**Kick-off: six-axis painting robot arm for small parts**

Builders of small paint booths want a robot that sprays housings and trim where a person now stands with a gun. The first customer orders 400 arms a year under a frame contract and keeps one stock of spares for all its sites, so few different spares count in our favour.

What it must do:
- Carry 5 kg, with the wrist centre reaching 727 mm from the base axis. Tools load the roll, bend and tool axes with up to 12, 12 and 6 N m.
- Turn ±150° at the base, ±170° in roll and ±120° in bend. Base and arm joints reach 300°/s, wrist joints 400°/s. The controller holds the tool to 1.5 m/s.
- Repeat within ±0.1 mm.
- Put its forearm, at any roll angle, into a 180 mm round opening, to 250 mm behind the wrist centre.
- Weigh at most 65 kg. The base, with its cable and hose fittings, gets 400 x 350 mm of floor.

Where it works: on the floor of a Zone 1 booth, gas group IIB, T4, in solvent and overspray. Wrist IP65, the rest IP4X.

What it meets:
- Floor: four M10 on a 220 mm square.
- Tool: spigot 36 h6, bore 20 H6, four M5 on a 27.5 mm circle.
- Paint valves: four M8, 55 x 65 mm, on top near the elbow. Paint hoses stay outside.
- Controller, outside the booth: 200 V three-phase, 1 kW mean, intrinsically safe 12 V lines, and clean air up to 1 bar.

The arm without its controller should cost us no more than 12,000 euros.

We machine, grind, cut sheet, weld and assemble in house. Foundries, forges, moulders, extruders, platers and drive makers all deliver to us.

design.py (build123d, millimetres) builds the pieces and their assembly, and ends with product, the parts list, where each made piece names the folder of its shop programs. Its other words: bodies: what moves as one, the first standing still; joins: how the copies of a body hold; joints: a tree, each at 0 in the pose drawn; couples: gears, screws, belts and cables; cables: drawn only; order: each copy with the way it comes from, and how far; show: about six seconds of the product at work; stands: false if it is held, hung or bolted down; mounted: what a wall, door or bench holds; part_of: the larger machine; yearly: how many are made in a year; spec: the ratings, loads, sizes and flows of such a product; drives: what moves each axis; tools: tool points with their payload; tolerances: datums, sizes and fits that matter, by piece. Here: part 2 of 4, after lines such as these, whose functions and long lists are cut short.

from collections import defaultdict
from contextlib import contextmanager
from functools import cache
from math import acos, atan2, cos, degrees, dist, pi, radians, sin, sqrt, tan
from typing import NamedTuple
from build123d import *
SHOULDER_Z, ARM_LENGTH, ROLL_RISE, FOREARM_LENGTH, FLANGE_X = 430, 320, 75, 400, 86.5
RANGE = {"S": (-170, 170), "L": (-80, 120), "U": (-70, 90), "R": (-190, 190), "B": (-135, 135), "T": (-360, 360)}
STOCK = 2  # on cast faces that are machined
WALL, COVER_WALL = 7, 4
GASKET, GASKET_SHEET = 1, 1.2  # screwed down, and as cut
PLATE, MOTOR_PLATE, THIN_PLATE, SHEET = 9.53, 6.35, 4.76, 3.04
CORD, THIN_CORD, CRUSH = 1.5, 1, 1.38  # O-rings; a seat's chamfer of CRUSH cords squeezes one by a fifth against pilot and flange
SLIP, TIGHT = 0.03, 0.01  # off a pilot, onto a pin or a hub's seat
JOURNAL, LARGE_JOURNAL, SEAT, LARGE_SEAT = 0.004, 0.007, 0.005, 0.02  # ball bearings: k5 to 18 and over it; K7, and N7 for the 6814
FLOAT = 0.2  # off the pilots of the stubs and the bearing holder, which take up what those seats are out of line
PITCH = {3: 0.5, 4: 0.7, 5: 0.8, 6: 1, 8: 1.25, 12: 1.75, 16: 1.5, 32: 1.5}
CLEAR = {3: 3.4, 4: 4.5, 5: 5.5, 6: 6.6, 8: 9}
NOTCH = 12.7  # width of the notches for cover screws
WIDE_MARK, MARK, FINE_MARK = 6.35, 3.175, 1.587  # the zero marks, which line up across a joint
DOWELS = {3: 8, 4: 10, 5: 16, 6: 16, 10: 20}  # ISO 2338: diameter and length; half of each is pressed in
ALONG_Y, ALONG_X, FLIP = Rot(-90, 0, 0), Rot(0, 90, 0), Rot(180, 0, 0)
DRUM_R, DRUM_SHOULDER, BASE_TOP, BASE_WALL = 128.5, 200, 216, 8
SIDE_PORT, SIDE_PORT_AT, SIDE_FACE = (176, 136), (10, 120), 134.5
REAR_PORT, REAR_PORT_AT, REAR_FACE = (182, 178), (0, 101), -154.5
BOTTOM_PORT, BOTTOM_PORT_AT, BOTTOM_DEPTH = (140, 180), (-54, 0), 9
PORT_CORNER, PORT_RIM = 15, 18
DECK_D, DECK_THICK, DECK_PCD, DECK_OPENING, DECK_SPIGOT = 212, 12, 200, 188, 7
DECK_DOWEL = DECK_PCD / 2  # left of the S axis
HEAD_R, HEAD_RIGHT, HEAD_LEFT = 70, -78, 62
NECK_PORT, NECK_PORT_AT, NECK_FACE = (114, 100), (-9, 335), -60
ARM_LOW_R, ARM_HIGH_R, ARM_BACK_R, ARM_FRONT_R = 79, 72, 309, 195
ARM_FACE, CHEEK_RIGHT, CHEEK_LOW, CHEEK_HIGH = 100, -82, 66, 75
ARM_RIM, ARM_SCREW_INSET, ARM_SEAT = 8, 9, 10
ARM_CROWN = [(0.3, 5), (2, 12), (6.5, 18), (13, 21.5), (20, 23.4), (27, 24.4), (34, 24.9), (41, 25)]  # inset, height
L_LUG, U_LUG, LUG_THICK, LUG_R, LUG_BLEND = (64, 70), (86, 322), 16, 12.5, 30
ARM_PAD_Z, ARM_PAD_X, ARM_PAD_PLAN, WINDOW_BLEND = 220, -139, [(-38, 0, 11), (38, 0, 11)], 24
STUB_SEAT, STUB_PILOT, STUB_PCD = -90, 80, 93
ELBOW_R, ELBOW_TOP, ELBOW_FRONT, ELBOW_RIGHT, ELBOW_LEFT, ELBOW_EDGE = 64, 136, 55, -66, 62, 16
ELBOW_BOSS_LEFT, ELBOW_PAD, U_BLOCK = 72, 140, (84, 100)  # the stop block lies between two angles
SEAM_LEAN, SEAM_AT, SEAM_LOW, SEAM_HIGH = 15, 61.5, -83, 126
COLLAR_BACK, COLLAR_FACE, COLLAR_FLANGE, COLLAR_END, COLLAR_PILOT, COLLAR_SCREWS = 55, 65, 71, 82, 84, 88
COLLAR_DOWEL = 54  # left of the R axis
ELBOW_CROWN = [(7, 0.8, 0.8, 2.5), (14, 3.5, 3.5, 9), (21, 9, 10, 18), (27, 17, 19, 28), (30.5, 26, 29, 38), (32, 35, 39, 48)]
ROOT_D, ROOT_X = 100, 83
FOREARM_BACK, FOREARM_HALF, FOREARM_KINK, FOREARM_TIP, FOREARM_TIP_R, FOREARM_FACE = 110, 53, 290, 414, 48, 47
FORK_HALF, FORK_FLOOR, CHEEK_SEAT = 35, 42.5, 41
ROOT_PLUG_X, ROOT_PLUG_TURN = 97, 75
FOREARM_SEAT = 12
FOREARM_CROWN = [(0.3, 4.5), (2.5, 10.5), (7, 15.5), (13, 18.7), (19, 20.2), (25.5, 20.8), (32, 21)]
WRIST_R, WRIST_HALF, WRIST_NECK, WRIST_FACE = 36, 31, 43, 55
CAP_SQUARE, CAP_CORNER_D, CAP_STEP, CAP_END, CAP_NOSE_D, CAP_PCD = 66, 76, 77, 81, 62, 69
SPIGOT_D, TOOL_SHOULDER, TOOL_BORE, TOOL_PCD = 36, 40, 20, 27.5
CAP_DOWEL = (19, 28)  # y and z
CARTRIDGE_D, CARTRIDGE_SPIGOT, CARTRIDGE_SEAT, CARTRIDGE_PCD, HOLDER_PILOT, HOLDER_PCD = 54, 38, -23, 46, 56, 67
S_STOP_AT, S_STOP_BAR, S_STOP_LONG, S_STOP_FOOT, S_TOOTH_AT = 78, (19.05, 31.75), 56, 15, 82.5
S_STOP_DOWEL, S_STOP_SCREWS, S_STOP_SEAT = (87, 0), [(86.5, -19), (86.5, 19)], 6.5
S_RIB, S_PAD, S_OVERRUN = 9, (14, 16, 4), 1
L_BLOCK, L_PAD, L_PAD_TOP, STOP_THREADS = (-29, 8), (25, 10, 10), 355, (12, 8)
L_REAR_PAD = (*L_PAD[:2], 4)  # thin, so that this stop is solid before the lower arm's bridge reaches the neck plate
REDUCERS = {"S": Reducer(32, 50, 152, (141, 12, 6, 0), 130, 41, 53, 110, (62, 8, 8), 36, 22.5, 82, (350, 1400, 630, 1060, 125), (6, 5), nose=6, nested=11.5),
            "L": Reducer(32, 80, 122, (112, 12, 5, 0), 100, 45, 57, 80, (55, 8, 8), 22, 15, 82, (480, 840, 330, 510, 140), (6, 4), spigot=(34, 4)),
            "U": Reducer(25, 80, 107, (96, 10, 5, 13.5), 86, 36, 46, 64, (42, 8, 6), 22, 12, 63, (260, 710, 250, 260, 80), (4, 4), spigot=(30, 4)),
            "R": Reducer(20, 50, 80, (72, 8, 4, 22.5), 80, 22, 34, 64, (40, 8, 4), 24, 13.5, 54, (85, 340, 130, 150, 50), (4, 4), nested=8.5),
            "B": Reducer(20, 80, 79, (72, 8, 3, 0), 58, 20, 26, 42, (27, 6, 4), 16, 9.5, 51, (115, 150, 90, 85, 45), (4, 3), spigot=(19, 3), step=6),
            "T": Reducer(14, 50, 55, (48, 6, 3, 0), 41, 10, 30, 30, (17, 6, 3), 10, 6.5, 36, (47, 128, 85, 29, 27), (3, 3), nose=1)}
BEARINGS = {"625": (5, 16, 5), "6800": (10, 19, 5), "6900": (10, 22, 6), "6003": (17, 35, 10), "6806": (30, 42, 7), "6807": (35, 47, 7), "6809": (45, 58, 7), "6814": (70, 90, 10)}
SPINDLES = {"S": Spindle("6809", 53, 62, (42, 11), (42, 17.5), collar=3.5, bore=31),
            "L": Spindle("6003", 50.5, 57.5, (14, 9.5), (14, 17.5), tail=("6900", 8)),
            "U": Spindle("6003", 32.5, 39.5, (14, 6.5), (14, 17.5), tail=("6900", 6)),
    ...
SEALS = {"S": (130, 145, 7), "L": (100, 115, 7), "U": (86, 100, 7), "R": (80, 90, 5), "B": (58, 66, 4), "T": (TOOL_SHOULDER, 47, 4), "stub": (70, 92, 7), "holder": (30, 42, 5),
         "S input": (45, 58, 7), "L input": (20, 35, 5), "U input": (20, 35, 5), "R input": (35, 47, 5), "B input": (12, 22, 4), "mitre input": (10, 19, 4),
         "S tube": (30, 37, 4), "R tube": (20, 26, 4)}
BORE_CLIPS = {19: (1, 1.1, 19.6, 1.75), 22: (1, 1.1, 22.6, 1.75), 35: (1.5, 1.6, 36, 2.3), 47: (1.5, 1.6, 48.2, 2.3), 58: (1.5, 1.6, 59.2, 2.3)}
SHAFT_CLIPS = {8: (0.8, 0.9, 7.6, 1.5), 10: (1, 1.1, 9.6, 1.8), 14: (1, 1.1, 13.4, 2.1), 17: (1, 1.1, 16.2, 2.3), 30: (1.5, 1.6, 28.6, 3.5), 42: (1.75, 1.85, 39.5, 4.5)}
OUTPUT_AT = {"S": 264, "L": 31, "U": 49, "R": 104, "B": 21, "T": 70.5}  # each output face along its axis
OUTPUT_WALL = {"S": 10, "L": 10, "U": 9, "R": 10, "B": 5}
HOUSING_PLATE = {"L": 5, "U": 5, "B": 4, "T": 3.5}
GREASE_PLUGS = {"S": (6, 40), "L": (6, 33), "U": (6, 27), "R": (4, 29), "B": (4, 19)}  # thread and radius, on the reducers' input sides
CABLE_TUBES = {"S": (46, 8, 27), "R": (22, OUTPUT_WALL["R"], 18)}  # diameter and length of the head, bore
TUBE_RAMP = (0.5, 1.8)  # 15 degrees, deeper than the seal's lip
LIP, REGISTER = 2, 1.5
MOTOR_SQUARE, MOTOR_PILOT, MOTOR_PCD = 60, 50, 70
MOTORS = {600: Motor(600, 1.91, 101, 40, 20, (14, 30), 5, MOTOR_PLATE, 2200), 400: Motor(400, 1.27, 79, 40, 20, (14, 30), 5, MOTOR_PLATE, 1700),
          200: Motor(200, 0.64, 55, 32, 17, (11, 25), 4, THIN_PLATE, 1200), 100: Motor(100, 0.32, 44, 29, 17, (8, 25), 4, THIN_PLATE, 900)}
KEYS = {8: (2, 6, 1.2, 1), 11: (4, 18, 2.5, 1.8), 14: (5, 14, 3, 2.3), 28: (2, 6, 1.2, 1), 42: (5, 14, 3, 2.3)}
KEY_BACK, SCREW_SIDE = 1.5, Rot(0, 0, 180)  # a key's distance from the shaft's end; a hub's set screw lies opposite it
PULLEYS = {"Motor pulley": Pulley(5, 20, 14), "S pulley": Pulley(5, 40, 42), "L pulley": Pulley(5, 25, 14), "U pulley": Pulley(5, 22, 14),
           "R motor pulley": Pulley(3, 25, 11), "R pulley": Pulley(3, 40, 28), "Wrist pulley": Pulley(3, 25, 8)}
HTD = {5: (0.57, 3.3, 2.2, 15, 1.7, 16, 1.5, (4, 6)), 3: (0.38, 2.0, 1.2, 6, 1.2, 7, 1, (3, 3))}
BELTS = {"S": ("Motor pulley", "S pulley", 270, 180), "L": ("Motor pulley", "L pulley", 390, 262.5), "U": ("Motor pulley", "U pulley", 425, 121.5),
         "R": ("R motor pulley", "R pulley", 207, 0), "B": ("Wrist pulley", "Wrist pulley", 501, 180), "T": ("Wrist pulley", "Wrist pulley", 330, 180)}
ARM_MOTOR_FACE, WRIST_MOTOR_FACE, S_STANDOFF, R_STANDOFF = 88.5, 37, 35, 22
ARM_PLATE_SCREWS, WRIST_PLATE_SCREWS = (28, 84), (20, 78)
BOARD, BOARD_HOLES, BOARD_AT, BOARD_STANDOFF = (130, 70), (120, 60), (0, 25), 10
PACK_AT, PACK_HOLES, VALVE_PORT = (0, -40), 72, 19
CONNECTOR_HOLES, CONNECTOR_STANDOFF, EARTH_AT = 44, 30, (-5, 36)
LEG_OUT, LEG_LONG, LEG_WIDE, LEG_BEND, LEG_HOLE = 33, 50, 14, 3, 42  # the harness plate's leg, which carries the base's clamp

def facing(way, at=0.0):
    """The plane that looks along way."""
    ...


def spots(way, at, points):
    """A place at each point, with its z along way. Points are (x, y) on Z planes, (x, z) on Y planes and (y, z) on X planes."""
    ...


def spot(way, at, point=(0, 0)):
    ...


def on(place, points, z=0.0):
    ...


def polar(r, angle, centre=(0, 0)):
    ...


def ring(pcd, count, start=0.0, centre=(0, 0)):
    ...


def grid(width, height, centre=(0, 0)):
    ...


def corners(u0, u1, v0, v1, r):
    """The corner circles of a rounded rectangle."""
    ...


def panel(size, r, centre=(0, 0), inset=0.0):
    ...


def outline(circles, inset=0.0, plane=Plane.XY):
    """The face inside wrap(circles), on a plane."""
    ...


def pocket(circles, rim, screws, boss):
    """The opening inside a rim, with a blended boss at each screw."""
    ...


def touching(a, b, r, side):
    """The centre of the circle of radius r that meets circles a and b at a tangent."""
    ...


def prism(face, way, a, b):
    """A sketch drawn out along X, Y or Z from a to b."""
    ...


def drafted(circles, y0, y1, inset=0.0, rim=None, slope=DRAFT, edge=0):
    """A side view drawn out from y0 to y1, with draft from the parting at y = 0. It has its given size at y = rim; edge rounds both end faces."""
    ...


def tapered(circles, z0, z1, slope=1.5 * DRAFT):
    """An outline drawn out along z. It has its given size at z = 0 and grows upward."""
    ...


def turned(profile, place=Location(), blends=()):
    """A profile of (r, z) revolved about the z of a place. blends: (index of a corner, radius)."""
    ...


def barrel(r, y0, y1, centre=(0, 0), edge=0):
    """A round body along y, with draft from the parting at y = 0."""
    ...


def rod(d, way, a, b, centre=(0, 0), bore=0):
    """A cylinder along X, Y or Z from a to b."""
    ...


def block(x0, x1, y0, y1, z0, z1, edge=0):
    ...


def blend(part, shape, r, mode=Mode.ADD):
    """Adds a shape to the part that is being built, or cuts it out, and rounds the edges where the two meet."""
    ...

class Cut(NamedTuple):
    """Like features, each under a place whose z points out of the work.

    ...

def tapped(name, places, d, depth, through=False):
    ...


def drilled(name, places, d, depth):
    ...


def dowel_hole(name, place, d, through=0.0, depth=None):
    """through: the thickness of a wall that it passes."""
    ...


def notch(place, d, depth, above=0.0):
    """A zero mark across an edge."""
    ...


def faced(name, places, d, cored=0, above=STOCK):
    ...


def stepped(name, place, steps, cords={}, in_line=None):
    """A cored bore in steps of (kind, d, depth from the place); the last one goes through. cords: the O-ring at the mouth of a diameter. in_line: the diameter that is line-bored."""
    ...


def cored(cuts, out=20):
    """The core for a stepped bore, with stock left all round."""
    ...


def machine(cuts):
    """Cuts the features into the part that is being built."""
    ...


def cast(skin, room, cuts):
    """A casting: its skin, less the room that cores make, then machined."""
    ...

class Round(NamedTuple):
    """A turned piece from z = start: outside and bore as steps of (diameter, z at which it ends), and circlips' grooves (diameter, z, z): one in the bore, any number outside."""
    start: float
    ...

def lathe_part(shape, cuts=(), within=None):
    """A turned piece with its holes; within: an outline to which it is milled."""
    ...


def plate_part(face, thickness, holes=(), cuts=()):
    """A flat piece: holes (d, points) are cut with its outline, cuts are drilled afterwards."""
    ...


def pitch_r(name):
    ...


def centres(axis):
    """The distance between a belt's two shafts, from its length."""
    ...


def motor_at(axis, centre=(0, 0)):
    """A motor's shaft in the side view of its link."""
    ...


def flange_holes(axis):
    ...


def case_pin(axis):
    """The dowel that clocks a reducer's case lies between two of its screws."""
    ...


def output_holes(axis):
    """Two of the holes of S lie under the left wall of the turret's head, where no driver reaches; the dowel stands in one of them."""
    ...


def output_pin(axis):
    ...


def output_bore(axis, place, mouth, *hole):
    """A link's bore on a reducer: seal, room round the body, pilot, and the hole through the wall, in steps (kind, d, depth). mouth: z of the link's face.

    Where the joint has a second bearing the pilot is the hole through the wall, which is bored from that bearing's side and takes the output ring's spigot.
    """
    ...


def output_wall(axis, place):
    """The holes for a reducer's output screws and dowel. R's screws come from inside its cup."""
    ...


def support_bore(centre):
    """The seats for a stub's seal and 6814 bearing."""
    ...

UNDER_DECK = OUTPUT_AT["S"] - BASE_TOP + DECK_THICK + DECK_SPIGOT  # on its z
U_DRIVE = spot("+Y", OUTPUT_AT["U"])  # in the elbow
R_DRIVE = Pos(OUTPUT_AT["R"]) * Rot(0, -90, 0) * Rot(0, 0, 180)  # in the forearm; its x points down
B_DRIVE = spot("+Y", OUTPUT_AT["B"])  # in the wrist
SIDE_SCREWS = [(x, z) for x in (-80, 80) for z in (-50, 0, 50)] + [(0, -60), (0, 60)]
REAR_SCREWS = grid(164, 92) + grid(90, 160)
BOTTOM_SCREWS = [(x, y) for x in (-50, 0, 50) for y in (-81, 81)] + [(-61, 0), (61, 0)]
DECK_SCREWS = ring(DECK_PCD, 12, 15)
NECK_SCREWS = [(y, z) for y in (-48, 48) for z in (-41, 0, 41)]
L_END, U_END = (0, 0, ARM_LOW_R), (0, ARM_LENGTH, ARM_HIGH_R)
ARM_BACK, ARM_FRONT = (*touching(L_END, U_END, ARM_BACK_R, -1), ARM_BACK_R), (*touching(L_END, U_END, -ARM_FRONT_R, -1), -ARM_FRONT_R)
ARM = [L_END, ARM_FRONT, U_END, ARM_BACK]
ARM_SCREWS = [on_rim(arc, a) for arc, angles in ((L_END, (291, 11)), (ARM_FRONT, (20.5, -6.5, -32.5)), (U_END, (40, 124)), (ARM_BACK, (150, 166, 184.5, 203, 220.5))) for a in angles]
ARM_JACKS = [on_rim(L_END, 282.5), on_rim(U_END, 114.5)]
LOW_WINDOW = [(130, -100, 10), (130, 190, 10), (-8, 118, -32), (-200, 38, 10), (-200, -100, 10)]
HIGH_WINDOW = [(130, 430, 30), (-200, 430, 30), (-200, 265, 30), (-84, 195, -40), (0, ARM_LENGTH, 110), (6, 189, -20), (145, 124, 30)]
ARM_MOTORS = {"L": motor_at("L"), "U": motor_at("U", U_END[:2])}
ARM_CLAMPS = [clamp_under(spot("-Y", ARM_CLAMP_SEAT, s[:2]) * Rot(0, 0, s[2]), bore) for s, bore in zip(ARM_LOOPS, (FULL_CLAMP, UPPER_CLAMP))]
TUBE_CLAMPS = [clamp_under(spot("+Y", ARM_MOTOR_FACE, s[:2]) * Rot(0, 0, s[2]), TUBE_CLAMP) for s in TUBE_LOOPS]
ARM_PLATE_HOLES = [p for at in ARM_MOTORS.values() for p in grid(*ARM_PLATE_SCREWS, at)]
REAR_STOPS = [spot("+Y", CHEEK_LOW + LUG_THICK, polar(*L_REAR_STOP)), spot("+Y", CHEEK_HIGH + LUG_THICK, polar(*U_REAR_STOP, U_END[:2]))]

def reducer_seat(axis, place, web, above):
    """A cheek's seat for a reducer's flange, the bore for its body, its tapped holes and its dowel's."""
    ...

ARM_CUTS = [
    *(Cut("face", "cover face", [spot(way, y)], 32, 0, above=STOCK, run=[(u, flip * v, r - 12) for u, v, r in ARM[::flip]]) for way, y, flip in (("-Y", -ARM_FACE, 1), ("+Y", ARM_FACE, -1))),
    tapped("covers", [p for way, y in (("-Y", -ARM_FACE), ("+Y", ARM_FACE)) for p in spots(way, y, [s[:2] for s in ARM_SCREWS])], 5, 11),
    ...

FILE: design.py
def lug(at, edges, y):
    """A stop's lug on the left cheek. It runs out into the arcs of the arm's edge above and below it."""
    tip, root = (*at, LUG_R), 7
    flanks = [(*touching(tip, edge, -LUG_BLEND, side if edge[2] > 0 else -side), -LUG_BLEND) for edge, side in zip(edges, (-1, 1))]
    roots = [(*polar(LUG_BLEND + root, degrees(atan2(z - v, x - u)) + 180 * (r < 0), (u, v)), root) for (u, v, _), (x, z, r) in zip(flanks, edges)]
    with BuildPart() as part:
        add(prism(outline([tip, flanks[0], *roots, flanks[1]]), "Y", y, y + LUG_THICK))
        fillet([e for e in part.edges() if abs(e.tangent_at(0.5).Y) < 0.01], 2.5)
    return part.part


@cache
def arm_windows():
    with BuildPart() as part:
        for circles, cheek, r in ((LOW_WINDOW, CHEEK_LOW, 3), (HIGH_WINDOW, CHEEK_HIGH, WINDOW_BLEND)):
            with BuildPart() as window:
                add(prism(outline(circles), "Y", CHEEK_RIGHT, cheek))
                fillet([e for e in window.edges() if abs(e.tangent_at(0.5).Y) < 0.01], r)
    return part.part


@cache
def arm_skin():
    with BuildPart() as part:
        add(drafted(ARM, -ARM_FACE - STOCK, ARM_FACE + STOCK, rim=ARM_FACE))
        add(prism(Pos(0, ARM_PAD_Z) * outline(ARM_PAD_PLAN), "X", ARM_PAD_X - STOCK, ARM_PAD_X + 14))
        blend(part, arm_windows(), 4, Mode.SUBTRACT)
        add([lug(L_LUG, (ARM_FRONT, L_END), CHEEK_LOW), lug(U_LUG, (U_END, U_END), CHEEK_HIGH)])
    return part.part


@cache
def arm_opening():
    return pocket(ARM, ARM_RIM, [s[:2] for s in ARM_SCREWS + ARM_JACKS], 6.5)


@cache
def arm_room():
    left_floor, right_floor = CHEEK_HIGH + 12, STUB_SEAT - STOCK
    with BuildSketch() as bridge:
        add(outline(ARM, WALL - 1))
        add([outline(LOW_WINDOW, -WALL), outline(HIGH_WINDOW, -WALL)], mode=Mode.SUBTRACT)
        fillet([v for v in bridge.vertices() if abs(outline(ARM, WALL - 1).outer_wire().distance_to(v)) < 1e-3], 8)
    with BuildPart() as part:
        add(prism(bridge.face(), "Y", CHEEK_RIGHT + 2, CHEEK_HIGH + 2))
        add(prism(bridge.face() & arm_opening(), "Y", right_floor - 1, CHEEK_RIGHT + 3))
        add([prism(arm_opening(), "Y", left_floor, ARM_FACE + 10), prism(arm_opening(), "Y", -ARM_FACE - 10, right_floor)])
        add(prism(arm_opening() & outline(LOW_WINDOW, 2), "Y", CHEEK_LOW + 12, left_floor + 1))
        for (x, z), reach in zip(ARM_MOTORS.values(), (-14, 14)):
            add([prism(outline(panel(size, 6, (x + shift, z))), "Y", CHEEK_HIGH - 10, left_floor + 1) for size, shift in (((66, 66), 0), ((66, 40), reach))])
        add([rod(16, "Y", CHEEK_HIGH - 3, ARM_MOTOR_FACE + STOCK, p) for p in ARM_PLATE_HOLES], mode=Mode.SUBTRACT)
        add([place * rod(1.5 * d + 4, "Z", 1 - LUG_THICK, STOCK) for place, d in zip(REAR_STOPS, STOP_THREADS)], mode=Mode.SUBTRACT)
        add([place * rod(14, "Z", -12, STOCK) for place in ARM_CLAMPS + TUBE_CLAMPS], mode=Mode.SUBTRACT)
        add([rod(15, "X", ARM_PAD_X, ARM_PAD_X + 21, (y, ARM_PAD_Z)) for y in (-25, 25)], mode=Mode.SUBTRACT)
        add([cored([c], 6) for c in ARM_CUTS if c.kind == "seat"])
    return part.part


def make_lower_arm():
    return cast(arm_skin(), arm_room(), ARM_CUTS)


# ---------------------------------------------------------------- domed covers: the rim lies on z = 0
def dome_skin(circles, crown):
    with BuildPart() as part:
        loft([outline(circles, inset, facing("+Z", z)) for inset, z in [(-0.1, -STOCK), *crown]])
    return part.part


def screw_bosses(screws, r):
    """Inside a cover, each runs out into the wall and has draft."""
    return [Pos(u, v) * Rot(0, 0, a) * tapered([(0, 0, r), (14, 0, r - 0.5)], -10, 40) for u, v, a in screws]


def dome_room(circles, crown, screws, boss):
    top = crown[-1][1]
    rows = [(inset + COVER_WALL * (1.1 - z / top), z * (top - COVER_WALL) / top) for inset, z in crown]
    with BuildPart() as part:
        loft([outline(circles, inset, facing("+Z", z)) for inset, z in [(COVER_WALL - 0.5, -STOCK - 3), *rows]])
        add(screw_bosses(screws, boss), mode=Mode.SUBTRACT)
    return part.part


def cover_cuts(circles, screws, jacks, thread, seat, top):
    """A jacking hole shares its notch with the nearest screw."""
    places = [Pos(u, v, seat) * Rot(0, 0, a) for u, v, a in screws + jacks]
    links = [(u, v, min((Vector(x - u, y - v) for x, y, _ in screws), key=abs)) for u, v, _ in jacks]
    return [Cut("face", "rim", [FLIP], 32, 0, above=STOCK, run=[(u, -v, r - 12) for u, v, r in circles[::-1]]),
            Cut("slot", "notches", places, NOTCH, 0, above=top - seat, run=16),
            *(Cut("slot", "shared notch", [Plane((u, v, seat), way, (0, 0, 1)).location], NOTCH, 0, above=top - seat, run=way.length) for u, v, way in links),
            drilled("screws", places[:len(screws)], CLEAR[thread], seat), tapped("jacking holes", places[len(screws):], thread, seat, True)]


def arm_cover_plan(side):
    """Outline, screws and jacking holes of the right (1) or left (-1) cover."""
    return [(u, side * v, r) for u, v, r in ARM[::side]], *([(u, side * v, side * a) for u, v, a in some] for some in (ARM_SCREWS, ARM_JACKS))


def arm_cover(side):
    """Skin, room and cuts."""
    circles, screws, jacks = arm_cover_plan(side)
    return dome_skin(circles, ARM_CROWN), dome_room(circles, ARM_CROWN, screws + jacks, 9.5), cover_cuts(circles, screws, jacks, 5, ARM_SEAT, ARM_CROWN[-1][1])


def make_right_arm_cover():
    return cast(*arm_cover(1))


def make_left_arm_cover():
    with BuildPart() as part:
        mirror(make_right_arm_cover(), Plane.XZ)
    return part.part


# ---------------------------------------------------------------- elbow
SEAM_WAY = Vector(-cos(radians(SEAM_LEAN)), 0, sin(radians(SEAM_LEAN)))
SEAM = Plane(SEAM_WAY * SEAM_AT + Vector(0, (ELBOW_LEFT + ELBOW_RIGHT) / 2, 0), (0, -1, 0), SEAM_WAY).location
ELBOW_HALF = (ELBOW_LEFT - ELBOW_RIGHT) / 2
ELBOW_SIDE = [(0, 0, ELBOW_R), (ELBOW_FRONT - 18, ELBOW_TOP - 18, 18), (-130, ELBOW_TOP - 18, 18), (-130, 18 - ELBOW_R, 18)]
ELBOW_BACK = corners(-ELBOW_HALF, ELBOW_HALF, SEAM_LOW, SEAM_HIGH, ELBOW_EDGE + 1)
ELBOW_SCREWS = [(side * u, v, 90 - side * (90 - a)) for u, v, a in ((43, 116, 90), (55, 30, 0), (55, -62, 0)) for side in (1, -1)]
ELBOW_JACKS = [(-33, 116, 90), (46, -73, 270)]
ELBOW_BOSSES = [*ELBOW_SCREWS, *ELBOW_JACKS, (51, -68, 315)]  # the last fills the corner between two others
ELBOW_PADS = grid(55, 65, (17.5, -2.5))
COLLAR = [(44, -44, 10), (40, 0, 20), (44, 44, 10), (0, 35, 20), (-44, 44, 10), (-43, 0, 20), (-44, -44, 10), (0, -35, 20)]
COLLAR_PLACE = spot("+X", COLLAR_FACE, (0, ROLL_RISE))
U_BORE = output_bore("U", U_DRIVE, ELBOW_BOSS_LEFT - OUTPUT_AT["U"])
U_SUPPORT = support_bore((0, 0))
COLLAR_BORE = stepped("collar pilot", COLLAR_PLACE, [("seat", COLLAR_PILOT, COLLAR_FACE - COLLAR_BACK)], {COLLAR_PILOT: CORD})
ELBOW_CUTS = [
    Cut("face", "cover face", [SEAM], 50, 0, above=STOCK, run=[(u, v, r - 8) for u, v, r in ELBOW_BACK]),
    tapped("cover", on(SEAM, [s[:2] for s in ELBOW_SCREWS]), 5, 11),
    faced("left boss", [spot("+Y", ELBOW_BOSS_LEFT)], 118, SEALS["U"][1] - 2 * STOCK),
    *U_BORE, *output_wall("U", U_DRIVE),
    Cut("slot", "zero mark", [spot("+Y", ELBOW_BOSS_LEFT, (0, ARM_HIGH_R + 2)) * Rot(0, 0, -90)], WIDE_MARK, 1.5, run=22),
    faced("right boss", [spot("-Y", HEAD_RIGHT)], 114, 86),
    *U_SUPPORT,
    faced("U screw seats", [spot("-Y", OUTPUT_AT["U"] - OUTPUT_WALL["U"])], 56, U_BORE[-1].cored),
    Cut("face", "collar face", [COLLAR_PLACE], 32, 0, above=STOCK, run=panel((96, 84), 4)),
    *COLLAR_BORE,
    tapped("collar", on(COLLAR_PLACE, grid(COLLAR_SCREWS, COLLAR_SCREWS)), 5, 11.5),
    dowel_hole("collar's dowel", COLLAR_PLACE * Pos(COLLAR_DOWEL), 4),
    faced("equipment pads", spots("+Z", ELBOW_PAD, ELBOW_PADS), 24),
    tapped("equipment pads", spots("+Z", ELBOW_PAD, ELBOW_PADS), 8, 16),
]


@cache
def elbow_skin():
    body = drafted(ELBOW_SIDE, ELBOW_RIGHT, ELBOW_LEFT, edge=ELBOW_EDGE)
    with BuildPart() as collar_pad:
        add(body)
        blend(collar_pad, prism(Pos(0, ROLL_RISE) * outline(COLLAR), "X", ELBOW_FRONT - 20, COLLAR_FACE + STOCK), 2)
    with BuildPart() as part:
        add(body)
        for boss in (barrel(55, HEAD_RIGHT - STOCK, ELBOW_RIGHT + 14, edge=3), barrel(57, ELBOW_LEFT - 14, ELBOW_BOSS_LEFT + STOCK, edge=3)):
            blend(part, boss, 3)
        add(drafted([(*polar(r, U_BLOCK[k]), 8) for r, k in ((47, 0), (U_LUG[0], 0), (U_LUG[0], 1), (47, 1))], ELBOW_LEFT - 3, ELBOW_BOSS_LEFT, edge=1.5))  # the U stop
        for x, y in ELBOW_PADS:
            blend(part, turned([(0, -10), (11, -10), (9.5, STOCK), (0, STOCK)], Pos(x, y, ELBOW_PAD)), 2)
        add(collar_pad.part)
        split(bisect_by=Plane(SEAM).offset(STOCK), keep=Keep.BOTTOM)
    return part.part


@cache
def elbow_opening():
    return pocket(ELBOW_BACK, WALL, [s[:2] for s in ELBOW_BOSSES], 7)


@cache
def elbow_room():
    wall = OUTPUT_AT["U"] - OUTPUT_WALL["U"] - STOCK
    with BuildPart() as part:
        add(drafted(ELBOW_SIDE, ELBOW_RIGHT + WALL, ELBOW_LEFT - WALL, inset=WALL, edge=ELBOW_EDGE - WALL))
        add(prism(outline(corners(-43, 43, 0, ROLL_RISE + 43, 20)), "X", 0, COLLAR_BACK))
        add([rod(96, "Y", wall, 80), rod(106, "Y", -90, HEAD_RIGHT + 24)], mode=Mode.SUBTRACT)
        add([turned([(0, -16), (8, -16), (8, 30), (0, 30)], p) for p in on(SEAM, [s[:2] for s in ELBOW_BOSSES])], mode=Mode.SUBTRACT)
        add([rod(17, "Z", ELBOW_PAD - 23, ELBOW_PAD, p) for p in ELBOW_PADS], mode=Mode.SUBTRACT)
        add([rod(15, "X", COLLAR_FACE - 17, COLLAR_FACE, p) for p in grid(COLLAR_SCREWS, COLLAR_SCREWS, (0, ROLL_RISE))], mode=Mode.SUBTRACT)
        split(bisect_by=Plane(SEAM).offset(12), keep=Keep.BOTTOM)
        add([cored(U_BORE), cored(U_SUPPORT), cored(COLLAR_BORE)])
    return part.part


def make_elbow():
    return cast(elbow_skin(), elbow_room(), ELBOW_CUTS)


def elbow_cover():
    """Skin, room and cuts."""
    top = ELBOW_CROWN[-1][0]

    def level(z, side, high, low, wall=0.0):
        return outline(corners(side + wall - ELBOW_HALF, ELBOW_HALF - side - wall, SEAM_LOW + low + wall, SEAM_HIGH - high - wall, ELBOW_EDGE + 1 - wall), plane=facing("+Z", z))

    with BuildPart() as skin:
        loft([level(*row) for row in [(-STOCK, -0.1, -0.1, -0.3), *ELBOW_CROWN]])
    with BuildPart() as room:
        loft([level(-STOCK - 3, 0, 0, 0, COVER_WALL)] + [level(z * (top - COVER_WALL) / top, *insets, COVER_WALL * (1.2 - z / top)) for z, *insets in ELBOW_CROWN])
        add(screw_bosses(ELBOW_BOSSES, 9.5), mode=Mode.SUBTRACT)
    return skin.part, room.part, cover_cuts(ELBOW_BACK, ELBOW_SCREWS, ELBOW_JACKS, 5, ARM_SEAT, top)


def make_elbow_cover():
    return cast(*elbow_cover())


# ---------------------------------------------------------------- forearm
FOREARM = [(FOREARM_BACK + 40, 40 - FOREARM_HALF, 40), (FOREARM_KINK, 200 - FOREARM_HALF, 200), (FOREARM_TIP, 0, FOREARM_TIP_R), (FOREARM_KINK, FOREARM_HALF - 200, 200), (FOREARM_BACK + 40, FOREARM_HALF - 40, 40)]
FOREARM_SCREWS = [(x, side * z, side * a) for x, z, a in ((140, 43, 90), (242, 44, 90), (340, 42, 88), (439, 30, 50)) for side in (1, -1)] + [(453, 0, 0)]
FOREARM_JACKS = [(149.5, side * 43, side * 90) for side in (1, -1)]
FORK = [(500, -90, 10), (500, 90, 10), (318, 90, 10), (329, 38, 13), (318, 0, -21), (329, -38, 13), (318, -90, 10)]
WRIST_AT = (FOREARM_LENGTH, 0)
WRIST_MOTORS = {"B": ("+Y", motor_at("B", WRIST_AT)), "T": ("-Y", motor_at("T", WRIST_AT))}
WRIST_SEATS = {axis: spot(way, WRIST_MOTOR_FACE * (1 if way == "+Y" else -1), at) for axis, (way, at) in WRIST_MOTORS.items()}
R_BORE = output_bore("R", R_DRIVE, OUTPUT_AT["R"] - ROOT_X, ("seat", *CABLE_TUBES["R"][:2]))
HOLDER_PLACE = spot("-Y", -CHEEK_SEAT, WRIST_AT)
ROOT_PLUGS = [Rot(ROOT_PLUG_TURN + turn, 0, 0) * spot("+Z", ROOT_D / 2 - 3, (ROOT_PLUG_X, 0)) for turn in (0, 180)]
FOREARM_CLAMP = spot("+Y", 32, (124, 0))  # holds the harness
FOREARM_CUTS = [
    Cut("face", "cover face", [spot("-Y", -FOREARM_FACE), spot("+Y", FOREARM_FACE)], 19.05, 0, above=STOCK + 2, run=[(u, v, r - 7.5) for u, v, r in FOREARM]),
    tapped("covers", [p for way, y in (("-Y", -FOREARM_FACE), ("+Y", FOREARM_FACE)) for p in spots(way, y, [s[:2] for s in FOREARM_SCREWS])], 4, 8.1),
    notch(spot("-Y", -FOREARM_FACE, (FOREARM_LENGTH, FOREARM_TIP_R + 1.2)), MARK, FOREARM_FACE - FORK_HALF),
    Cut("slot", "clamp's seat", [FOREARM_CLAMP], NOTCH, 0, above=STOCK, run=8),
    tapped("clamp", [FOREARM_CLAMP], 4, 7.1),
    *reducer_seat("B", Pos(FOREARM_LENGTH) * B_DRIVE, CHEEK_SEAT - FORK_HALF, STOCK),
    faced("holder seat", [HOLDER_PLACE], 78, HOLDER_PILOT - 2 * STOCK),
    *stepped("holder pilot", HOLDER_PLACE, [("seat", HOLDER_PILOT, CHEEK_SEAT - FORK_HALF)], {HOLDER_PILOT: CORD}, HOLDER_PILOT),
    tapped("holder", on(HOLDER_PLACE, ring(HOLDER_PCD, 4, 45)), 3, CHEEK_SEAT - FORK_HALF, True),
    Cut("slot", "motor ledges", [seat * Pos(-16, z) for seat in WRIST_SEATS.values() for z in (-39, 39)], NOTCH, 0, above=STOCK, run=32),
    tapped("motor plates", [p for seat in WRIST_SEATS.values() for p in on(seat, grid(*WRIST_PLATE_SCREWS))], 4, 8.5),
    faced("root", [spot("-X", ROOT_X)], ROOT_D + 4, SEALS["R"][1] - 2 * STOCK),
    *R_BORE, *output_wall("R", R_DRIVE),
    notch(spot("-X", ROOT_X, (0, ROOT_D / 2 + 2)), WIDE_MARK, 7),
    Cut("mill", "grease plugs' recesses", ROOT_PLUGS, 11.1125, 0, above=3),
    tapped("grease plugs", ROOT_PLUGS, 4, 4.2),  # only the tap drill breaks through, so each plug seats on the end of its thread
]


@cache
def fork_gap():
    with BuildPart() as part:
        add(prism(outline(FORK), "Y", -FORK_HALF, FORK_HALF))
        fillet([e for e in part.edges() if abs(e.tangent_at(0.5).Y) < 0.01], 2.5)
    return part.part


@cache
def forearm_skin():
    with BuildPart() as part:
        add(drafted(FOREARM, -FOREARM_FACE - STOCK, FOREARM_FACE + STOCK, rim=FOREARM_FACE))
        add(turned([(0, ROOT_X - STOCK), (ROOT_D / 2, ROOT_X - STOCK), (ROOT_D / 2, FOREARM_BACK - 2), (ROOT_D / 2 - 3, FOREARM_BACK + 2), (ROOT_D / 2 - 3, 160), (0, 160)], ALONG_X))
        blend(part, fork_gap(), 3, Mode.SUBTRACT)
    return part.part


@cache
def forearm_opening():
    return pocket(FOREARM, WALL, [s[:2] for s in FOREARM_SCREWS + FOREARM_JACKS], 5.5)


@cache
def forearm_room():
    with BuildPart() as part:
        add(prism(outline(FOREARM, WALL - 1.5), "Y", -FORK_HALF + 1, FORK_HALF - 1))
        add(prism(forearm_opening(), "Y", -FOREARM_FACE - 10, FOREARM_FACE + 10))
        add(prism(outline(FORK, -6), "Y", -FORK_FLOOR, FORK_FLOOR), mode=Mode.SUBTRACT)
        add([seat * block(-16, 16, z - 9, z + 9, -13, STOCK) for seat in WRIST_SEATS.values() for z in (-42, 42)], mode=Mode.SUBTRACT)
        add(rod(50, "X", OUTPUT_AT["R"] + OUTPUT_WALL["R"], 135))
        add(FOREARM_CLAMP * block(-16, 7, -6, 6, -10.5, STOCK), mode=Mode.SUBTRACT)
        add([cored(R_BORE), *(cored([c], 6) for c in FOREARM_CUTS if c.name.split()[1:2] == ["pilot"])])
    return part.part


def make_forearm():
    return cast(forearm_skin(), forearm_room(), FOREARM_CUTS)


def forearm_cover():
    """Skin, room and cuts."""
    return (dome_skin(FOREARM, FOREARM_CROWN), dome_room(FOREARM, FOREARM_CROWN, FOREARM_SCREWS + FOREARM_JACKS, 9),
            cover_cuts(FOREARM, FOREARM_SCREWS, FOREARM_JACKS, 4, FOREARM_SEAT, FOREARM_CROWN[-1][1]))


def make_forearm_cover():
    return cast(*forearm_cover())


# ---------------------------------------------------------------- wrist housing
B_BORE = output_bore("B", B_DRIVE, WRIST_HALF - OUTPUT_AT["B"])
CARTRIDGE_PLACE = spot("-Y", CARTRIDGE_SEAT)
MITRE_BORE = stepped("mitre bore", spot("-Y", -WRIST_HALF), [("seat", CARTRIDGE_D, WRIST_HALF + CARTRIDGE_SEAT), ("seat", CARTRIDGE_SPIGOT, WRIST_HALF + OUTPUT_AT["B"] - OUTPUT_WALL["B"]),
                                                             ("mill", B_BORE[-1].d, WRIST_HALF + OUTPUT_AT["B"])], {CARTRIDGE_SPIGOT: THIN_CORD}, CARTRIDGE_D)
T_FLOOR = OUTPUT_AT["T"] - REDUCERS["T"].length - HOUSING_PLATE["T"] - 1
T_BORE = stepped("T bore", spot("+X", WRIST_FACE), [("seat", REDUCERS["T"].flange, WRIST_FACE - T_FLOOR), ("mill", 30, 44)], {REDUCERS["T"].flange: CORD})
WRIST_PAD = WRIST_R + 1.5
WRIST_PLUGS = [spot("-Z", 1.5 - CAP_SQUARE / 2, (22, 0)), spot("-Z", 1.5 - WRIST_R)]  # grease for T and the mitre gears goes in and out

WRIST_CUTS = [
    faced("left side", [spot("+Y", WRIST_HALF)], 132, SEALS["B"][1] - 2 * STOCK),
    *B_BORE, *output_wall("B", B_DRIVE),
    faced("right side", [spot("-Y", -WRIST_HALF)], 132, CARTRIDGE_D - 2 * STOCK),
    *MITRE_BORE[:2],
    notch(spot("-Y", -WRIST_HALF, (0, WRIST_PAD + 0.8)), MARK, 10),
    tapped("cartridge", on(CARTRIDGE_PLACE, ring(CARTRIDGE_PCD, 4, 45)), 3, 7),
    faced("front", [spot("+X", WRIST_FACE)], 82, REDUCERS["T"].flange - 2 * STOCK),
    *T_BORE,
    Cut("mill", "room for the T screws' heads", spots("+X", T_FLOOR, [(v, u) for u, v in flange_holes("T")]), 6.35, 2.5),
    tapped("end cap", spots("+X", WRIST_FACE, ring(CAP_PCD, 4, 45)), 3, 9),
    dowel_hole("end cap's dowel", spot("+X", WRIST_FACE, CAP_DOWEL), 3),
    faced("grease plugs' recesses", WRIST_PLUGS, 9.525, above=3),
    tapped("grease plugs", WRIST_PLUGS, 4, 6.2),
    drilled("grease ways", WRIST_PLUGS, 3.3, 18),
]


@cache
def wrist_skin():
    half = WRIST_HALF + STOCK
    with BuildPart() as part:
        add(drafted(corners(0, WRIST_FACE + STOCK, -CAP_SQUARE / 2, CAP_SQUARE / 2, 1), -half, half, rim=0))
        add(turned([(0, 0), (34, 0), (34, WRIST_NECK - 4), (CAP_CORNER_D / 2, WRIST_NECK), (CAP_CORNER_D / 2, 60), (0, 60)], ALONG_X), mode=Mode.INTERSECT)
        add(barrel(WRIST_R, -half, half))
        add(drafted(corners(-7, 7, WRIST_R - 6, WRIST_PAD, 1.5), -half, 24) & prism(outline([(0, -50, 8), (0, 14, 8)]), "Z", 0, 50))  # the zero mark's pad
    return part.part


@cache
def wrist_room():
    with BuildPart() as part:
        add([cored(B_BORE), cored(MITRE_BORE), cored(T_BORE), barrel(WRIST_R - 9, CARTRIDGE_SEAT + 11, 12, edge=5)])
    return part.part


def make_wrist_housing():
    return cast(wrist_skin(), wrist_room(), WRIST_CUTS)


# ---------------------------------------------------------------- plates and gaskets
class Flat(NamedTuple):
    """A piece cut from sheet: its face, thickness, the holes (d, points) that are cut with it, and those that are drilled."""
    face: Face
    thickness: float
    holes: list = []
    cuts: list = []


GLANDS, AIR_PORTS = [(-31, -15), (29, 14)], [(-35, 33), (36, -35)]
PACK_SCREWS = [(PACK_AT[0] + u, PACK_AT[1]) for u in (-PACK_HOLES / 2, PACK_HOLES / 2)]
PORTS = {"Side": (SIDE_PORT, PORT_CORNER, SIDE_SCREWS), "Rear": (REAR_PORT, PORT_CORNER, REAR_SCREWS), "Bottom": (BOTTOM_PORT, PORT_CORNER, BOTTOM_SCREWS), "Neck": (NECK_PORT, 10, NECK_SCREWS)}


def port_plate(port, *cuts, thickness=PLATE):
    size, r, screws = PORTS[port]
    return Flat(outline(panel(size, r)), thickness, cuts=[drilled("screws", spots("+Z", thickness, screws), CLEAR[5], thickness), *cuts])


def port_gasket(port):
    size, r, screws = PORTS[port]
    return gasket(outline(panel(size, r)), outline(panel(size, 10, inset=PORT_RIM - 1)), screws, 5)


def gasket(outside, opening, screws, thread):
    with BuildSketch() as sketch:
        add(outside)
        add(opening, mode=Mode.SUBTRACT)
    return Flat(sketch.face(), GASKET_SHEET, [(CLEAR[thread], [s[:2] for s in screws])])


def motor_plate(watts, circles, slots, along, *holes, cuts=()):
    """A motor's plate, with slots that tension the belt.."""
    m = MOTORS[watts]
    with BuildSketch() as sketch:
        add(outline(circles))
        with Locations(*slots):
            SlotCenterToCenter(3, CLEAR[m.thread], rotation=along, mode=Mode.SUBTRACT)
    return Flat(sketch.face(), m.plate, [(MOTOR_PILOT + 0.4, [(0, 0)]), *holes], [tapped("motor", spots("+Z", m.plate, ring(MOTOR_PCD, 4, 45)), m.thread, m.plate, True), *cuts])


JACKING = tapped("jacking holes", spots("+Z", PLATE, [(-10.5, 60), (10.5, -60)]), 5, PLATE, True)
STANDOFFS = {"S": [polar(58, a) for a in (105, 135, -135, -105)], "harness": [polar(58, a) for a in (-15, 15)], "R": [polar(35, a) for a in (90, 135, -135, -90)]}  # about the reducer
S_POSTS, R_POSTS = ([(u - motor_at(axis)[0], v) for u, v in STANDOFFS[axis]] for axis in "SR")
R_OUTLET, R_CLAMP = (-centres("R") - GREASE_PLUGS["R"][1], 0), (-39.5, -29)  # on the R motor plate: the way to the grease plug, and the harness clamp's screw
CONNECTOR_SCREWS = [(u, 0) for u in (-CONNECTOR_HOLES / 2, CONNECTOR_HOLES / 2)]
GROMMETS = {"S": (31, SHEET, 25), "R": (26, THIN_PLATE, 15)}  # hole, plate, and a bore that keeps the leads off the end of the turning tube
FLATS = {
    "Side plate": lambda: port_plate("Side", JACKING),
    "Connection plate": lambda: port_plate("Side", JACKING, tapped("cable glands", spots("+Z", PLATE, GLANDS), 32, PLATE, True), tapped("air fittings", spots("+Z", PLATE, AIR_PORTS), 16, PLATE, True),
                                           tapped("harness socket", on(spot("-Z", 0, GLANDS[0]), CONNECTOR_SCREWS), 3, 6), tapped("earth lug", [spot("-Z", 0, EARTH_AT)], 4, 6.4)),
    "Rear plate": lambda: port_plate("Rear", tapped("board and battery", spots("-Z", 0, grid(*BOARD_HOLES, BOARD_AT) + PACK_SCREWS), 3, 6)),
    "Bottom plate": lambda: port_plate("Bottom", thickness=THIN_PLATE),
    "Neck plate": lambda: port_plate("Neck"),
    **{f"{port} gasket": lambda port=port: port_gasket(port) for port in PORTS},
    "Arm gasket": lambda: gasket(outline(ARM), arm_opening(), ARM_SCREWS, 5),
    "Elbow gasket": lambda: gasket(outline(ELBOW_BACK), elbow_opening(), ELBOW_SCREWS, 5),
    "Forearm gasket": lambda: gasket(outline(FOREARM), forearm_opening(), FOREARM_SCREWS, 4),
    "S motor plate": lambda: motor_plate(400, [(-25, -25, 6), (*S_POSTS[3], 10), (centres("S"), 0, -22), (*S_POSTS[0], 10), (-25, 25, 6)], S_POSTS, 0),
    **{f"{axis} stop pad": lambda size=size: Flat(outline(panel(size[:2], 1)), size[2]) for axis, size in (("S", S_PAD), ("L", L_PAD), ("L rear", L_REAR_PAD))},
    "Arm motor plate": lambda: motor_plate(400, [(25, -25, 6), (25, 25, 6), (14, 44, 8), (-14, 44, 8), (-25, 25, 6), (-25, -25, 6), (-14, -44, 8), (14, -44, 8)], grid(*ARM_PLATE_SCREWS), 90),
    "R motor plate": lambda: motor_plate(200, [(25, -25, 6), (25, 25, 6), (-18, 51, -20), (*R_POSTS[0], 7.5), (*R_POSTS[1], 7.5), (*R_OUTLET, 9), (*R_POSTS[2], 7.5), (*R_POSTS[3], 7.5), (-18, -51, -20)], R_POSTS, 0,
                                         (GROMMETS["R"][0], [(-centres("R"), 0)]), (8, [R_OUTLET]), cuts=[tapped("clamp", spots("+Z", THIN_PLATE, [R_CLAMP]), 4, THIN_PLATE, True)]),
    "Wrist motor plate": lambda: motor_plate(100, [(25, -25, 6), (25, 25, 6), (12, 38.5, 6), (-12, 38.5, 6), (-25, 25, 6), (-25, -25, 6), (-12, -38.5, 6), (12, -38.5, 6)], grid(*WRIST_PLATE_SCREWS), 0),
}
LEG_X, LEG_ROOT = STANDOFFS["harness"][1]
LEG_SCREW = tapped("clamp", [spot("+Y", LEG_OUT, (LEG_X, LEG_HOLE))], 4, SHEET, True)


def harness_flat(end):
    """The harness plate with its leg lying flat, as far as y = end."""
    with BuildSketch() as sketch:
        add(outline([(0, 0, 20), *((*p, LEG_WIDE / 2) for p in STANDOFFS["harness"])]))
        with Locations((LEG_X, LEG_ROOT)):
            Rectangle(LEG_WIDE, end - LEG_ROOT, align=(Align.CENTER, Align.MIN))
    return Flat(sketch.face(), SHEET, [(GROMMETS["S"][0], [(0, 0)]), (CLEAR[5], STANDOFFS["harness"])])


def make_harness_plate():
    inner, root = LEG_OUT - SHEET, LEG_OUT - SHEET - LEG_BEND - 1
    with BuildPart() as part:
        add(plate_part(*harness_flat(root)))
        with BuildSketch(facing("+X", LEG_X)) as leg:
            Polygon((root, 0), (LEG_OUT, 0), (LEG_OUT, LEG_LONG), (inner, LEG_LONG), (inner, SHEET), (root, SHEET), align=None)
            for corner, r in (((inner, SHEET), LEG_BEND), ((LEG_OUT, 0), LEG_BEND + SHEET)):
                fillet(leg.vertices().sort_by_distance(corner)[0], r)
        extrude(amount=LEG_WIDE / 2, both=True)
        machine([LEG_SCREW])
    return part.part


# The S stop block stands on the deck, with z = 0 on its underside. Each flank of its tooth lies parallel to the rib as that meets the pad
S_CONTACT, S_FLANK = 180 - RANGE["S"][1] - S_OVERRUN, S_RIB / 2 + S_PAD[2]
S_PAD_SEATS = [Rot(0, 0, side * S_CONTACT) * spot("+Y" if side > 0 else "-Y", -side * S_FLANK, (S_TOOTH_AT + 0.5 + S_PAD[0] / 2, S_STOP_FOOT + S_PAD[1] / 2)) for side in (-1, 1)]
S_STOP_CUTS = [
    Cut("slot", "flanks", [Rot(0, 0, side * S_CONTACT) * Pos(S_STOP_AT - 6, side * (12.7 / 2 - S_FLANK + 11 * k), S_STOP_BAR[1]) for side in (-1, 1) for k in range(3)], 12.7, S_STOP_BAR[1] - S_STOP_FOOT, run=33),
    Cut("slot", "room for the turret's boss", [Pos(S_TOOTH_AT - 12.7 / 2, -10, S_STOP_BAR[1]) * Rot(0, 0, 90)], 12.7, S_STOP_BAR[1] - S_STOP_FOOT, run=20),
    Cut("mill", "screw heads", spots("+Z", S_STOP_FOOT, S_STOP_SCREWS), 14.287, S_STOP_FOOT - S_STOP_SEAT, above=S_STOP_BAR[1] - S_STOP_FOOT),
    drilled("screws", spots("+Z", S_STOP_SEAT, S_STOP_SCREWS), CLEAR[8], S_STOP_SEAT),
    dowel_hole("dowel", spot("-Z", 0, S_STOP_DOWEL), 10, depth=DOWELS[10] / 2 + 0.5),
]


def s_stop_bar():
    return block(S_STOP_AT, S_STOP_AT + S_STOP_BAR[0], -S_STOP_LONG / 2, S_STOP_LONG / 2, 0, S_STOP_BAR[1])


def make_s_stop_block():
    with BuildPart() as part:
        add(s_stop_bar())
        machine(S_STOP_CUTS)
    return part.part


def make_encoder_board():
    return plate_part(outline(panel(BOARD, 3)), 1.6, [(3.2, grid(*BOARD_HOLES))])


# ---------------------------------------------------------------- turned pieces of the drives, on their reducers' z
def span(axis):
    """z of the end of a spindle's last bearing, and of the shoulder for its pulley."""
    s = SPINDLES[axis]
    end = s.start + BEARINGS[s.bearing][2] * (1 if s.tail else 2) + s.collar
    return end, end + LIP + 0.5


def hub_span(axis):
    """z of the free end of a wave generator's hub, and of its shoulder."""
    s = SPINDLES[axis]
    return s.mouth - 0.5 - s.inner[1], s.mouth - 0.5


def shaft_start(axis):
    """z at which the inner seat begins: ahead of the wave generator's circlip, and in a hollow shaft of the seal on its cable tube."""
    s = SPINDLES[axis]
    return hub_span(axis)[0] - (0 if axis == "mitre" else 7 if s.bore else 2.5)


def flat_r(d):
    """How far a shaft's flat lies from its axis."""
    return d / 2 - (1 if d > 10 else 0.5)


def keyseat(d, end, way=1):
    """The seat for a key in a shaft that ends at z = end; way: -1 if that is its start."""
    wide, long, sunk, _ = KEYS[d]
    return Cut("keyseat", "keyseat", [Plane((d / 2, 0, end - way * (KEY_BACK + long - wide / 2)), (0, 0, way), (1, 0, 0)).location], wide, sunk, run=long - wide)


def journal(d):
    return d + (JOURNAL if d <= 18 else LARGE_JOURNAL)


def housed(axis, outer, recess=None):
    """A housing with the seat, lip and circlip groove for a spindle's seal and bearings; recess: z at which the one for the reducer's flange starts."""
    s, (end, _) = SPINDLES[axis], span(axis)
    d = BEARINGS[s.bearing][1]
    _, width, groove, _ = BORE_CLIPS[d]
    return Round(recess or s.mouth, outer, ([(REDUCERS[axis].flange + SLIP, REDUCERS[axis].length)] if recess else []) + [(d - SEAT, end), (d - 3, end + LIP)], (groove, s.start - width, s.start))


def plug_places(axis):
    """The grease plugs on a reducer's input side: the outlets of S and R, and on the others an inlet and an outlet, clear of the belt."""
    r = GREASE_PLUGS[axis][1]
    if axis in "SR":
        return spots("+Z", *{"S": (UNDER_DECK, [polar(r, 60)]), "R": (OUTPUT_AT["R"] - COLLAR_BACK, [polar(r, 180)])}[axis])
    return spots("+Z", REDUCERS[axis].length + HOUSING_PLATE[axis], ring(2 * r, 2, BELTS[axis][3] + 90))


def plug_holes(axis, wall):
    d, places = GREASE_PLUGS[axis][0], plug_places(axis)
    if wall < 2 * d:
        return [tapped("grease plugs", places, d, wall, True)]
    return [tapped("grease plug", places, d, d + 2), drilled("grease way", places, round(d - PITCH[d], 1), wall)]


def input_housing(axis):
    g, s, plate = REDUCERS[axis], SPINDLES[axis], HOUSING_PLATE[axis]
    boss, top = BEARINGS[s.bearing][1] + 6, g.length + plate
    outer = [(boss, g.length - REGISTER)] * (s.mouth < g.length - REGISTER) + [(g.cup + 4 - SLIP, g.length), (g.flange - 0.4, top), (boss, span(axis)[0] + LIP)]
    screws = drilled("screws", spots("+Z", top, flange_holes(axis)), CLEAR[g.bolts[2]], plate)
    if axis == "T":
        return housed(axis, outer), [screws, drilled("grease ways", spots("+Z", top, ring(32, 2, 90)), CLEAR[3], plate + REGISTER)]
    return housed(axis, outer), [screws, drilled("dowel", spots("+Z", top, [case_pin(axis)]), CLEAR[g.dowels[1]], plate), *plug_holes(axis, plate + REGISTER)]


def input_shaft(axis):
    """Seat, journal, collar, journal, seat; or tail journal, neck, seat, seal track, journal, seat. A wave generator's seat has a flat, a pulley's or gear's a keyseat."""
    s, (end, shoulder), (hub, back), first = SPINDLES[axis], span(axis), hub_span(axis), shaft_start(axis)
    d, _, w = BEARINGS[s.bearing]
    last, seat = shoulder + s.outer[1], (s.inner[0] + (-0.02 if axis == "mitre" else TIGHT), back)
    _, width, groove, _ = SHAFT_CLIPS[s.inner[0]]
    necks = [(groove, hub - width, hub)] * (axis != "mitre")
    if s.tail:
        (tail, _, tail_w), (_, width, groove, _) = BEARINGS[s.tail[0]], SHAFT_CLIPS[d]
        start, outer = s.tail[1], [(journal(tail), s.tail[1] + tail_w), (tail + 1.5, first), seat, (SEALS[f"{axis} input"][0], s.start)]
        necks.append((groove, end, end + width))
    else:
        start, outer = first, [seat, (journal(d), s.start + w), (d + 2.5, end - w)]
    inner = [(SEALS[f"{axis} tube"][1], first + SEALS[f"{axis} tube"][2]), (s.bore, last)] if s.bore else []
    flat = Cut("slot", "flat", [Plane((flat_r(s.inner[0]), -8, back - 0.5 - 19.05 / 2), (0, 1, 0), (1, 0, 0)).location], 19.05, 0, above=1.5, run=16)
    return (Round(start, [*outer, (journal(d), shoulder), (s.outer[0] - 0.02, last)], inner, necks=necks),
            [keyseat(s.inner[0], first, -1) if axis == "mitre" else flat, keyseat(s.outer[0], last)])


def s_deck():
    g, top = REDUCERS["S"], OUTPUT_AT["S"] - BASE_TOP
    under, screws = UNDER_DECK, spots("-Z", top, DECK_SCREWS)
    return housed("S", [(DECK_D - 0.6, top + DECK_THICK), (DECK_OPENING - 0.18, under), (68, span("S")[0] + LIP)], top), [
        Cut("mill", "screw heads", screws, 9.5, 5.5), drilled("screws", on_each(screws, -5.5), CLEAR[5], DECK_THICK - 5.5), dowel_hole("base's dowel", spot("-Z", top, (0, -DECK_DOWEL)), 5, DECK_THICK),
        tapped("reducer", spots("-Z", g.length, flange_holes("S")), 6, 9.5), dowel_hole("reducer's dowel", spot("-Z", g.length, case_pin("S")), g.dowels[1]),
        tapped("standoffs", spots("+Z", under, STANDOFFS["S"] + STANDOFFS["harness"]), 5, 9.5), *plug_holes("S", under - g.length),
        tapped("stop block", spots("-Z", top, S_STOP_SCREWS), 8, 11.5), dowel_hole("stop block's dowel", spot("-Z", top, S_STOP_DOWEL), 10)]


def on_each(places, z):
    return [place * Pos(0, 0, z) for place in places]


def roll_collar():
    g, (front, flange, face, back) = REDUCERS["R"], (OUTPUT_AT["R"] - x for x in (COLLAR_END, COLLAR_FLANGE, COLLAR_FACE, COLLAR_BACK))
    return housed("R", [(ROOT_D, flange), (146, face), (COLLAR_PILOT - 0.12, back), (52, span("R")[0] + LIP)], front), [
        drilled("screws", spots("-Z", flange, grid(COLLAR_SCREWS, COLLAR_SCREWS)), CLEAR[5], face - flange), dowel_hole("elbow's dowel", spot("-Z", flange, (0, -COLLAR_DOWEL)), 4, face - flange),
        drilled("reducer", spots("+Z", back, flange_holes("R")), CLEAR[4], back - g.length), dowel_hole("reducer's dowel", spot("-Z", g.length, case_pin("R")), g.dowels[1]),
        notch(spot("-Z", front, (-ROOT_D / 2 - 2, 0)), WIDE_MARK, flange - front - 0.5),
        tapped("standoffs", spots("+Z", back, STANDOFFS["R"]), 4, 7.5), *plug_holes("R", back - g.length)], [(v, -u, r) for u, v, r in COLLAR]


def end_cap():
    g, (nose, step, back) = REDUCERS["T"], (OUTPUT_AT["T"] - x for x in (CAP_END, CAP_STEP, WRIST_FACE))
    return Round(nose, [(CAP_NOSE_D, step), (CAP_CORNER_D, back)], [(SEALS["T"][1], nose + SEALS["T"][2]), (TOOL_SHOULDER + 2, g.seat), (g.flange + SLIP, back)], nose=1), [
        drilled("screws", spots("-Z", step, ring(CAP_PCD, 4, 45)), CLEAR[3], back - step), tapped("jacking holes", spots("-Z", step, ring(CAP_PCD + 1, 2, 54)), 3, 6),
        Cut("slot", "zero mark", [spot("-Z", nose, (25.5, 0))], FINE_MARK, 0.5, run=6.5), notch(spot("+Z", back, (0, -CAP_SQUARE / 2 - 0.3)), FINE_MARK, 9),
        tapped("reducer", spots("+Z", g.seat, flange_holes("T")), 3, 7.5), dowel_hole("reducer's dowel", spot("+Z", g.seat, case_pin("T")), g.dowels[1]),
        dowel_hole("wrist's dowel", spot("+Z", back, CAP_DOWEL[::-1]), 3, depth=DOWELS[3] / 2 + 0.5)], panel((CAP_SQUARE, CAP_SQUARE), 1)


def tool_flange():
    """The bore ends ahead of the reducer's screws"""
    g, face = REDUCERS["T"], OUTPUT_AT["T"] - FLANGE_X
    return Round(face, [(SPIGOT_D, face + 4.5), (TOOL_SHOULDER, 0), (g.bore - SLIP, 2)], [(TOOL_BORE, face + 6), (TOOL_BORE - 2, face + 8), (8, face + 12), (0, 2)], edge=0.5), [
        tapped("tool", spots("-Z", face, ring(TOOL_PCD, 4, 45)), 5, 9), Cut("ream", "pin", spots("-Z", face, ring(TOOL_PCD, 1, 90)), 5, 7), notch(spot("-Z", face, (SPIGOT_D / 2 - 0.4, 0)), FINE_MARK, 1),
        tapped("reducer", spots("+Z", 0, output_holes("T")), 3, 5.5), dowel_hole("reducer's dowel", spot("+Z", 0, output_pin("T")), g.dowels[0])]


def mitre_cartridge():
    seat, d = -CARTRIDGE_SEAT, BEARINGS["6806"][0]
    return housed("mitre", [(CARTRIDGE_SPIGOT - 0.15, seat), (CARTRIDGE_D - SLIP, seat + 4.5), (journal(d), CHEEK_SEAT + 8), (d - 2, span("mitre")[0] + LIP)]), [
        drilled("screws", spots("+Z", seat + 4.5, ring(CARTRIDGE_PCD, 4, 45)), CLEAR[3], 4.5)]


def bearing_holder():
    """Like the stubs it floats a little in its pilot, and finds its place on the bearing before it is screwed down."""
    _, d, w = BEARINGS["6806"]
    return Round(FORK_HALF, [(HOLDER_PILOT - FLOAT, CHEEK_SEAT), (76, CHEEK_SEAT + 4), (50, CHEEK_SEAT + w + 2)], [(d - SEAT, CHEEK_SEAT + w), (d - 4, CHEEK_SEAT + w + 2)]), [
        drilled("screws", spots("+Z", CHEEK_SEAT + 4, ring(HOLDER_PCD, 4, 45)), CLEAR[3], 4)]


def support_stub():
    """z runs outward from the cheek's seat. The journal slides in its bearing, so that the reducer alone places the joint sideways."""
    tip = STUB_SEAT - HEAD_RIGHT - 18
    return Round(tip, [(BEARINGS["6814"][0] - SLIP, -10), (STUB_PILOT - FLOAT, 0), (104, 5)], [(60, 5)], edge=0.8), [
        drilled("screws", spots("+Z", 5, ring(STUB_PCD, 6)), CLEAR[5], 5), tapped("jacking holes", spots("+Z", 5, ring(STUB_PCD, 2, 30)), 5, 5, True)]


def cable_tube(axis):
    """Its head is pressed into the link, and it runs through the input shaft and its seal."""
    head, long, bore = CABLE_TUBES[axis]
    end = span(axis)[1] + SPINDLES[axis].outer[1]
    return Round(-long, [(head + (0.08 if head > 30 else 0.06), 0), (REDUCERS[axis].bore - 0.6, 2), (SEALS[f"{axis} tube"][0], end)], [(bore, end)], ramp=TUBE_RAMP), []


def tip_r(name):
    return round(pitch_r(name) - HTD[PULLEYS[name].pitch][0], 2)


def pulley(name):
    """One flange at z = 0, round-bottomed HTD grooves, a keyway, and opposite it the set screw that keeps the pulley on its shaft."""
    p, r = PULLEYS[name], tip_r(name)
    (_, groove, deep, _, _, wide, flange, (thread, _)), (key, *_, keyway) = HTD[p.pitch], KEYS[p.bore]
    grooves = [Pos(0, 0, flange + wide) * SCREW_SIDE * Rot(0, 0, 360 * k / p.teeth) * Pos(r - deep + groove / 2) for k in range(p.teeth)]
    return Round(0, [(2 * r + p.pitch, flange), (2 * r, flange + wide)], [(p.bore, flange + wide)], edge=0.2), [
        tapped("set screw", [SCREW_SIDE * Pos(r, 0, flange + wide / 2) * ALONG_X], thread, r - p.bore / 2 + 0.6, True), Cut("slot", "teeth", grooves, groove, wide, run=groove / 2 + 0.5),
        Cut("keyway", "keyway", [Pos(0, 0, flange + wide)], key, flange + wide, run=p.bore / 2 + keyway)]


SHAFTS = {axis: "Mitre shaft" if axis == "mitre" else f"{axis} input shaft" for axis in SPINDLES}
ROUNDS = {"S deck": s_deck, "Roll collar": roll_collar, "End cap": end_cap, "Tool flange": tool_flange, "Mitre cartridge": mitre_cartridge, "Bearing holder": bearing_holder, "Support stub": support_stub,
          **{f"{axis} input housing": lambda axis=axis: input_housing(axis) for axis in "LUBT"},
          **{name: lambda axis=axis: input_shaft(axis) for axis, name in SHAFTS.items()},
          **{f"{axis} cable tube": lambda axis=axis: cable_tube(axis) for axis in CABLE_TUBES},
          **{name: lambda name=name: pulley(name) for name in PULLEYS}}


# the steps of the outside that are ground: journals, seats and seal tracks
GROUND = {"Support stub": [0, 1], "Mitre cartridge": [1, 2], "Tool flange": [0, 1], "S cable tube": [0, 2], "R cable tube": [0, 2],
          **{name: [0, 2, 3, 4, 5] if SPINDLES[axis].tail else [0, 1, 3, 4] for axis, name in SHAFTS.items()}}
# the steps that are turned to fit, of the outside and of the bore: pilots, recesses, and the seats of seals and pulleys
PILOTS = {"S deck": ([1], [0]), "Roll collar": ([2], [0]), "End cap": ([], [0, 2]), "Tool flange": ([2], []), "Bearing holder": ([0], []),
          "S input shaft": ([], [0]), "R input shaft": ([], [0]), **{f"{axis} input housing": ([-3], []) for axis in "LUBT"}, **{name: ([], [0]) for name in PULLEYS}}


def make_round(name):
    shape, cuts, *within = ROUNDS[name]()
    return lathe_part(shape, cuts, outline(*within) if within else None)


def make_flat(name):
    return plate_part(*FLATS[name]())


# ---------------------------------------------------------------- bought parts
HEADS = {3: (5.5, 2.5), 4: (7, 3), 5: (8.5, 4), 6: (10, 5), 8: (13, 6), 10: (16, 8), 12: (18, 10)}  # ISO 4762: head and key


def hexagon(across, z0, z1):
    with BuildPart() as part:
        with BuildSketch(facing("+Z", z0)):
            RegularPolygon(across / 2, 6, major_radius=False)
        extrude(amount=z1 - z0)
    return part.part
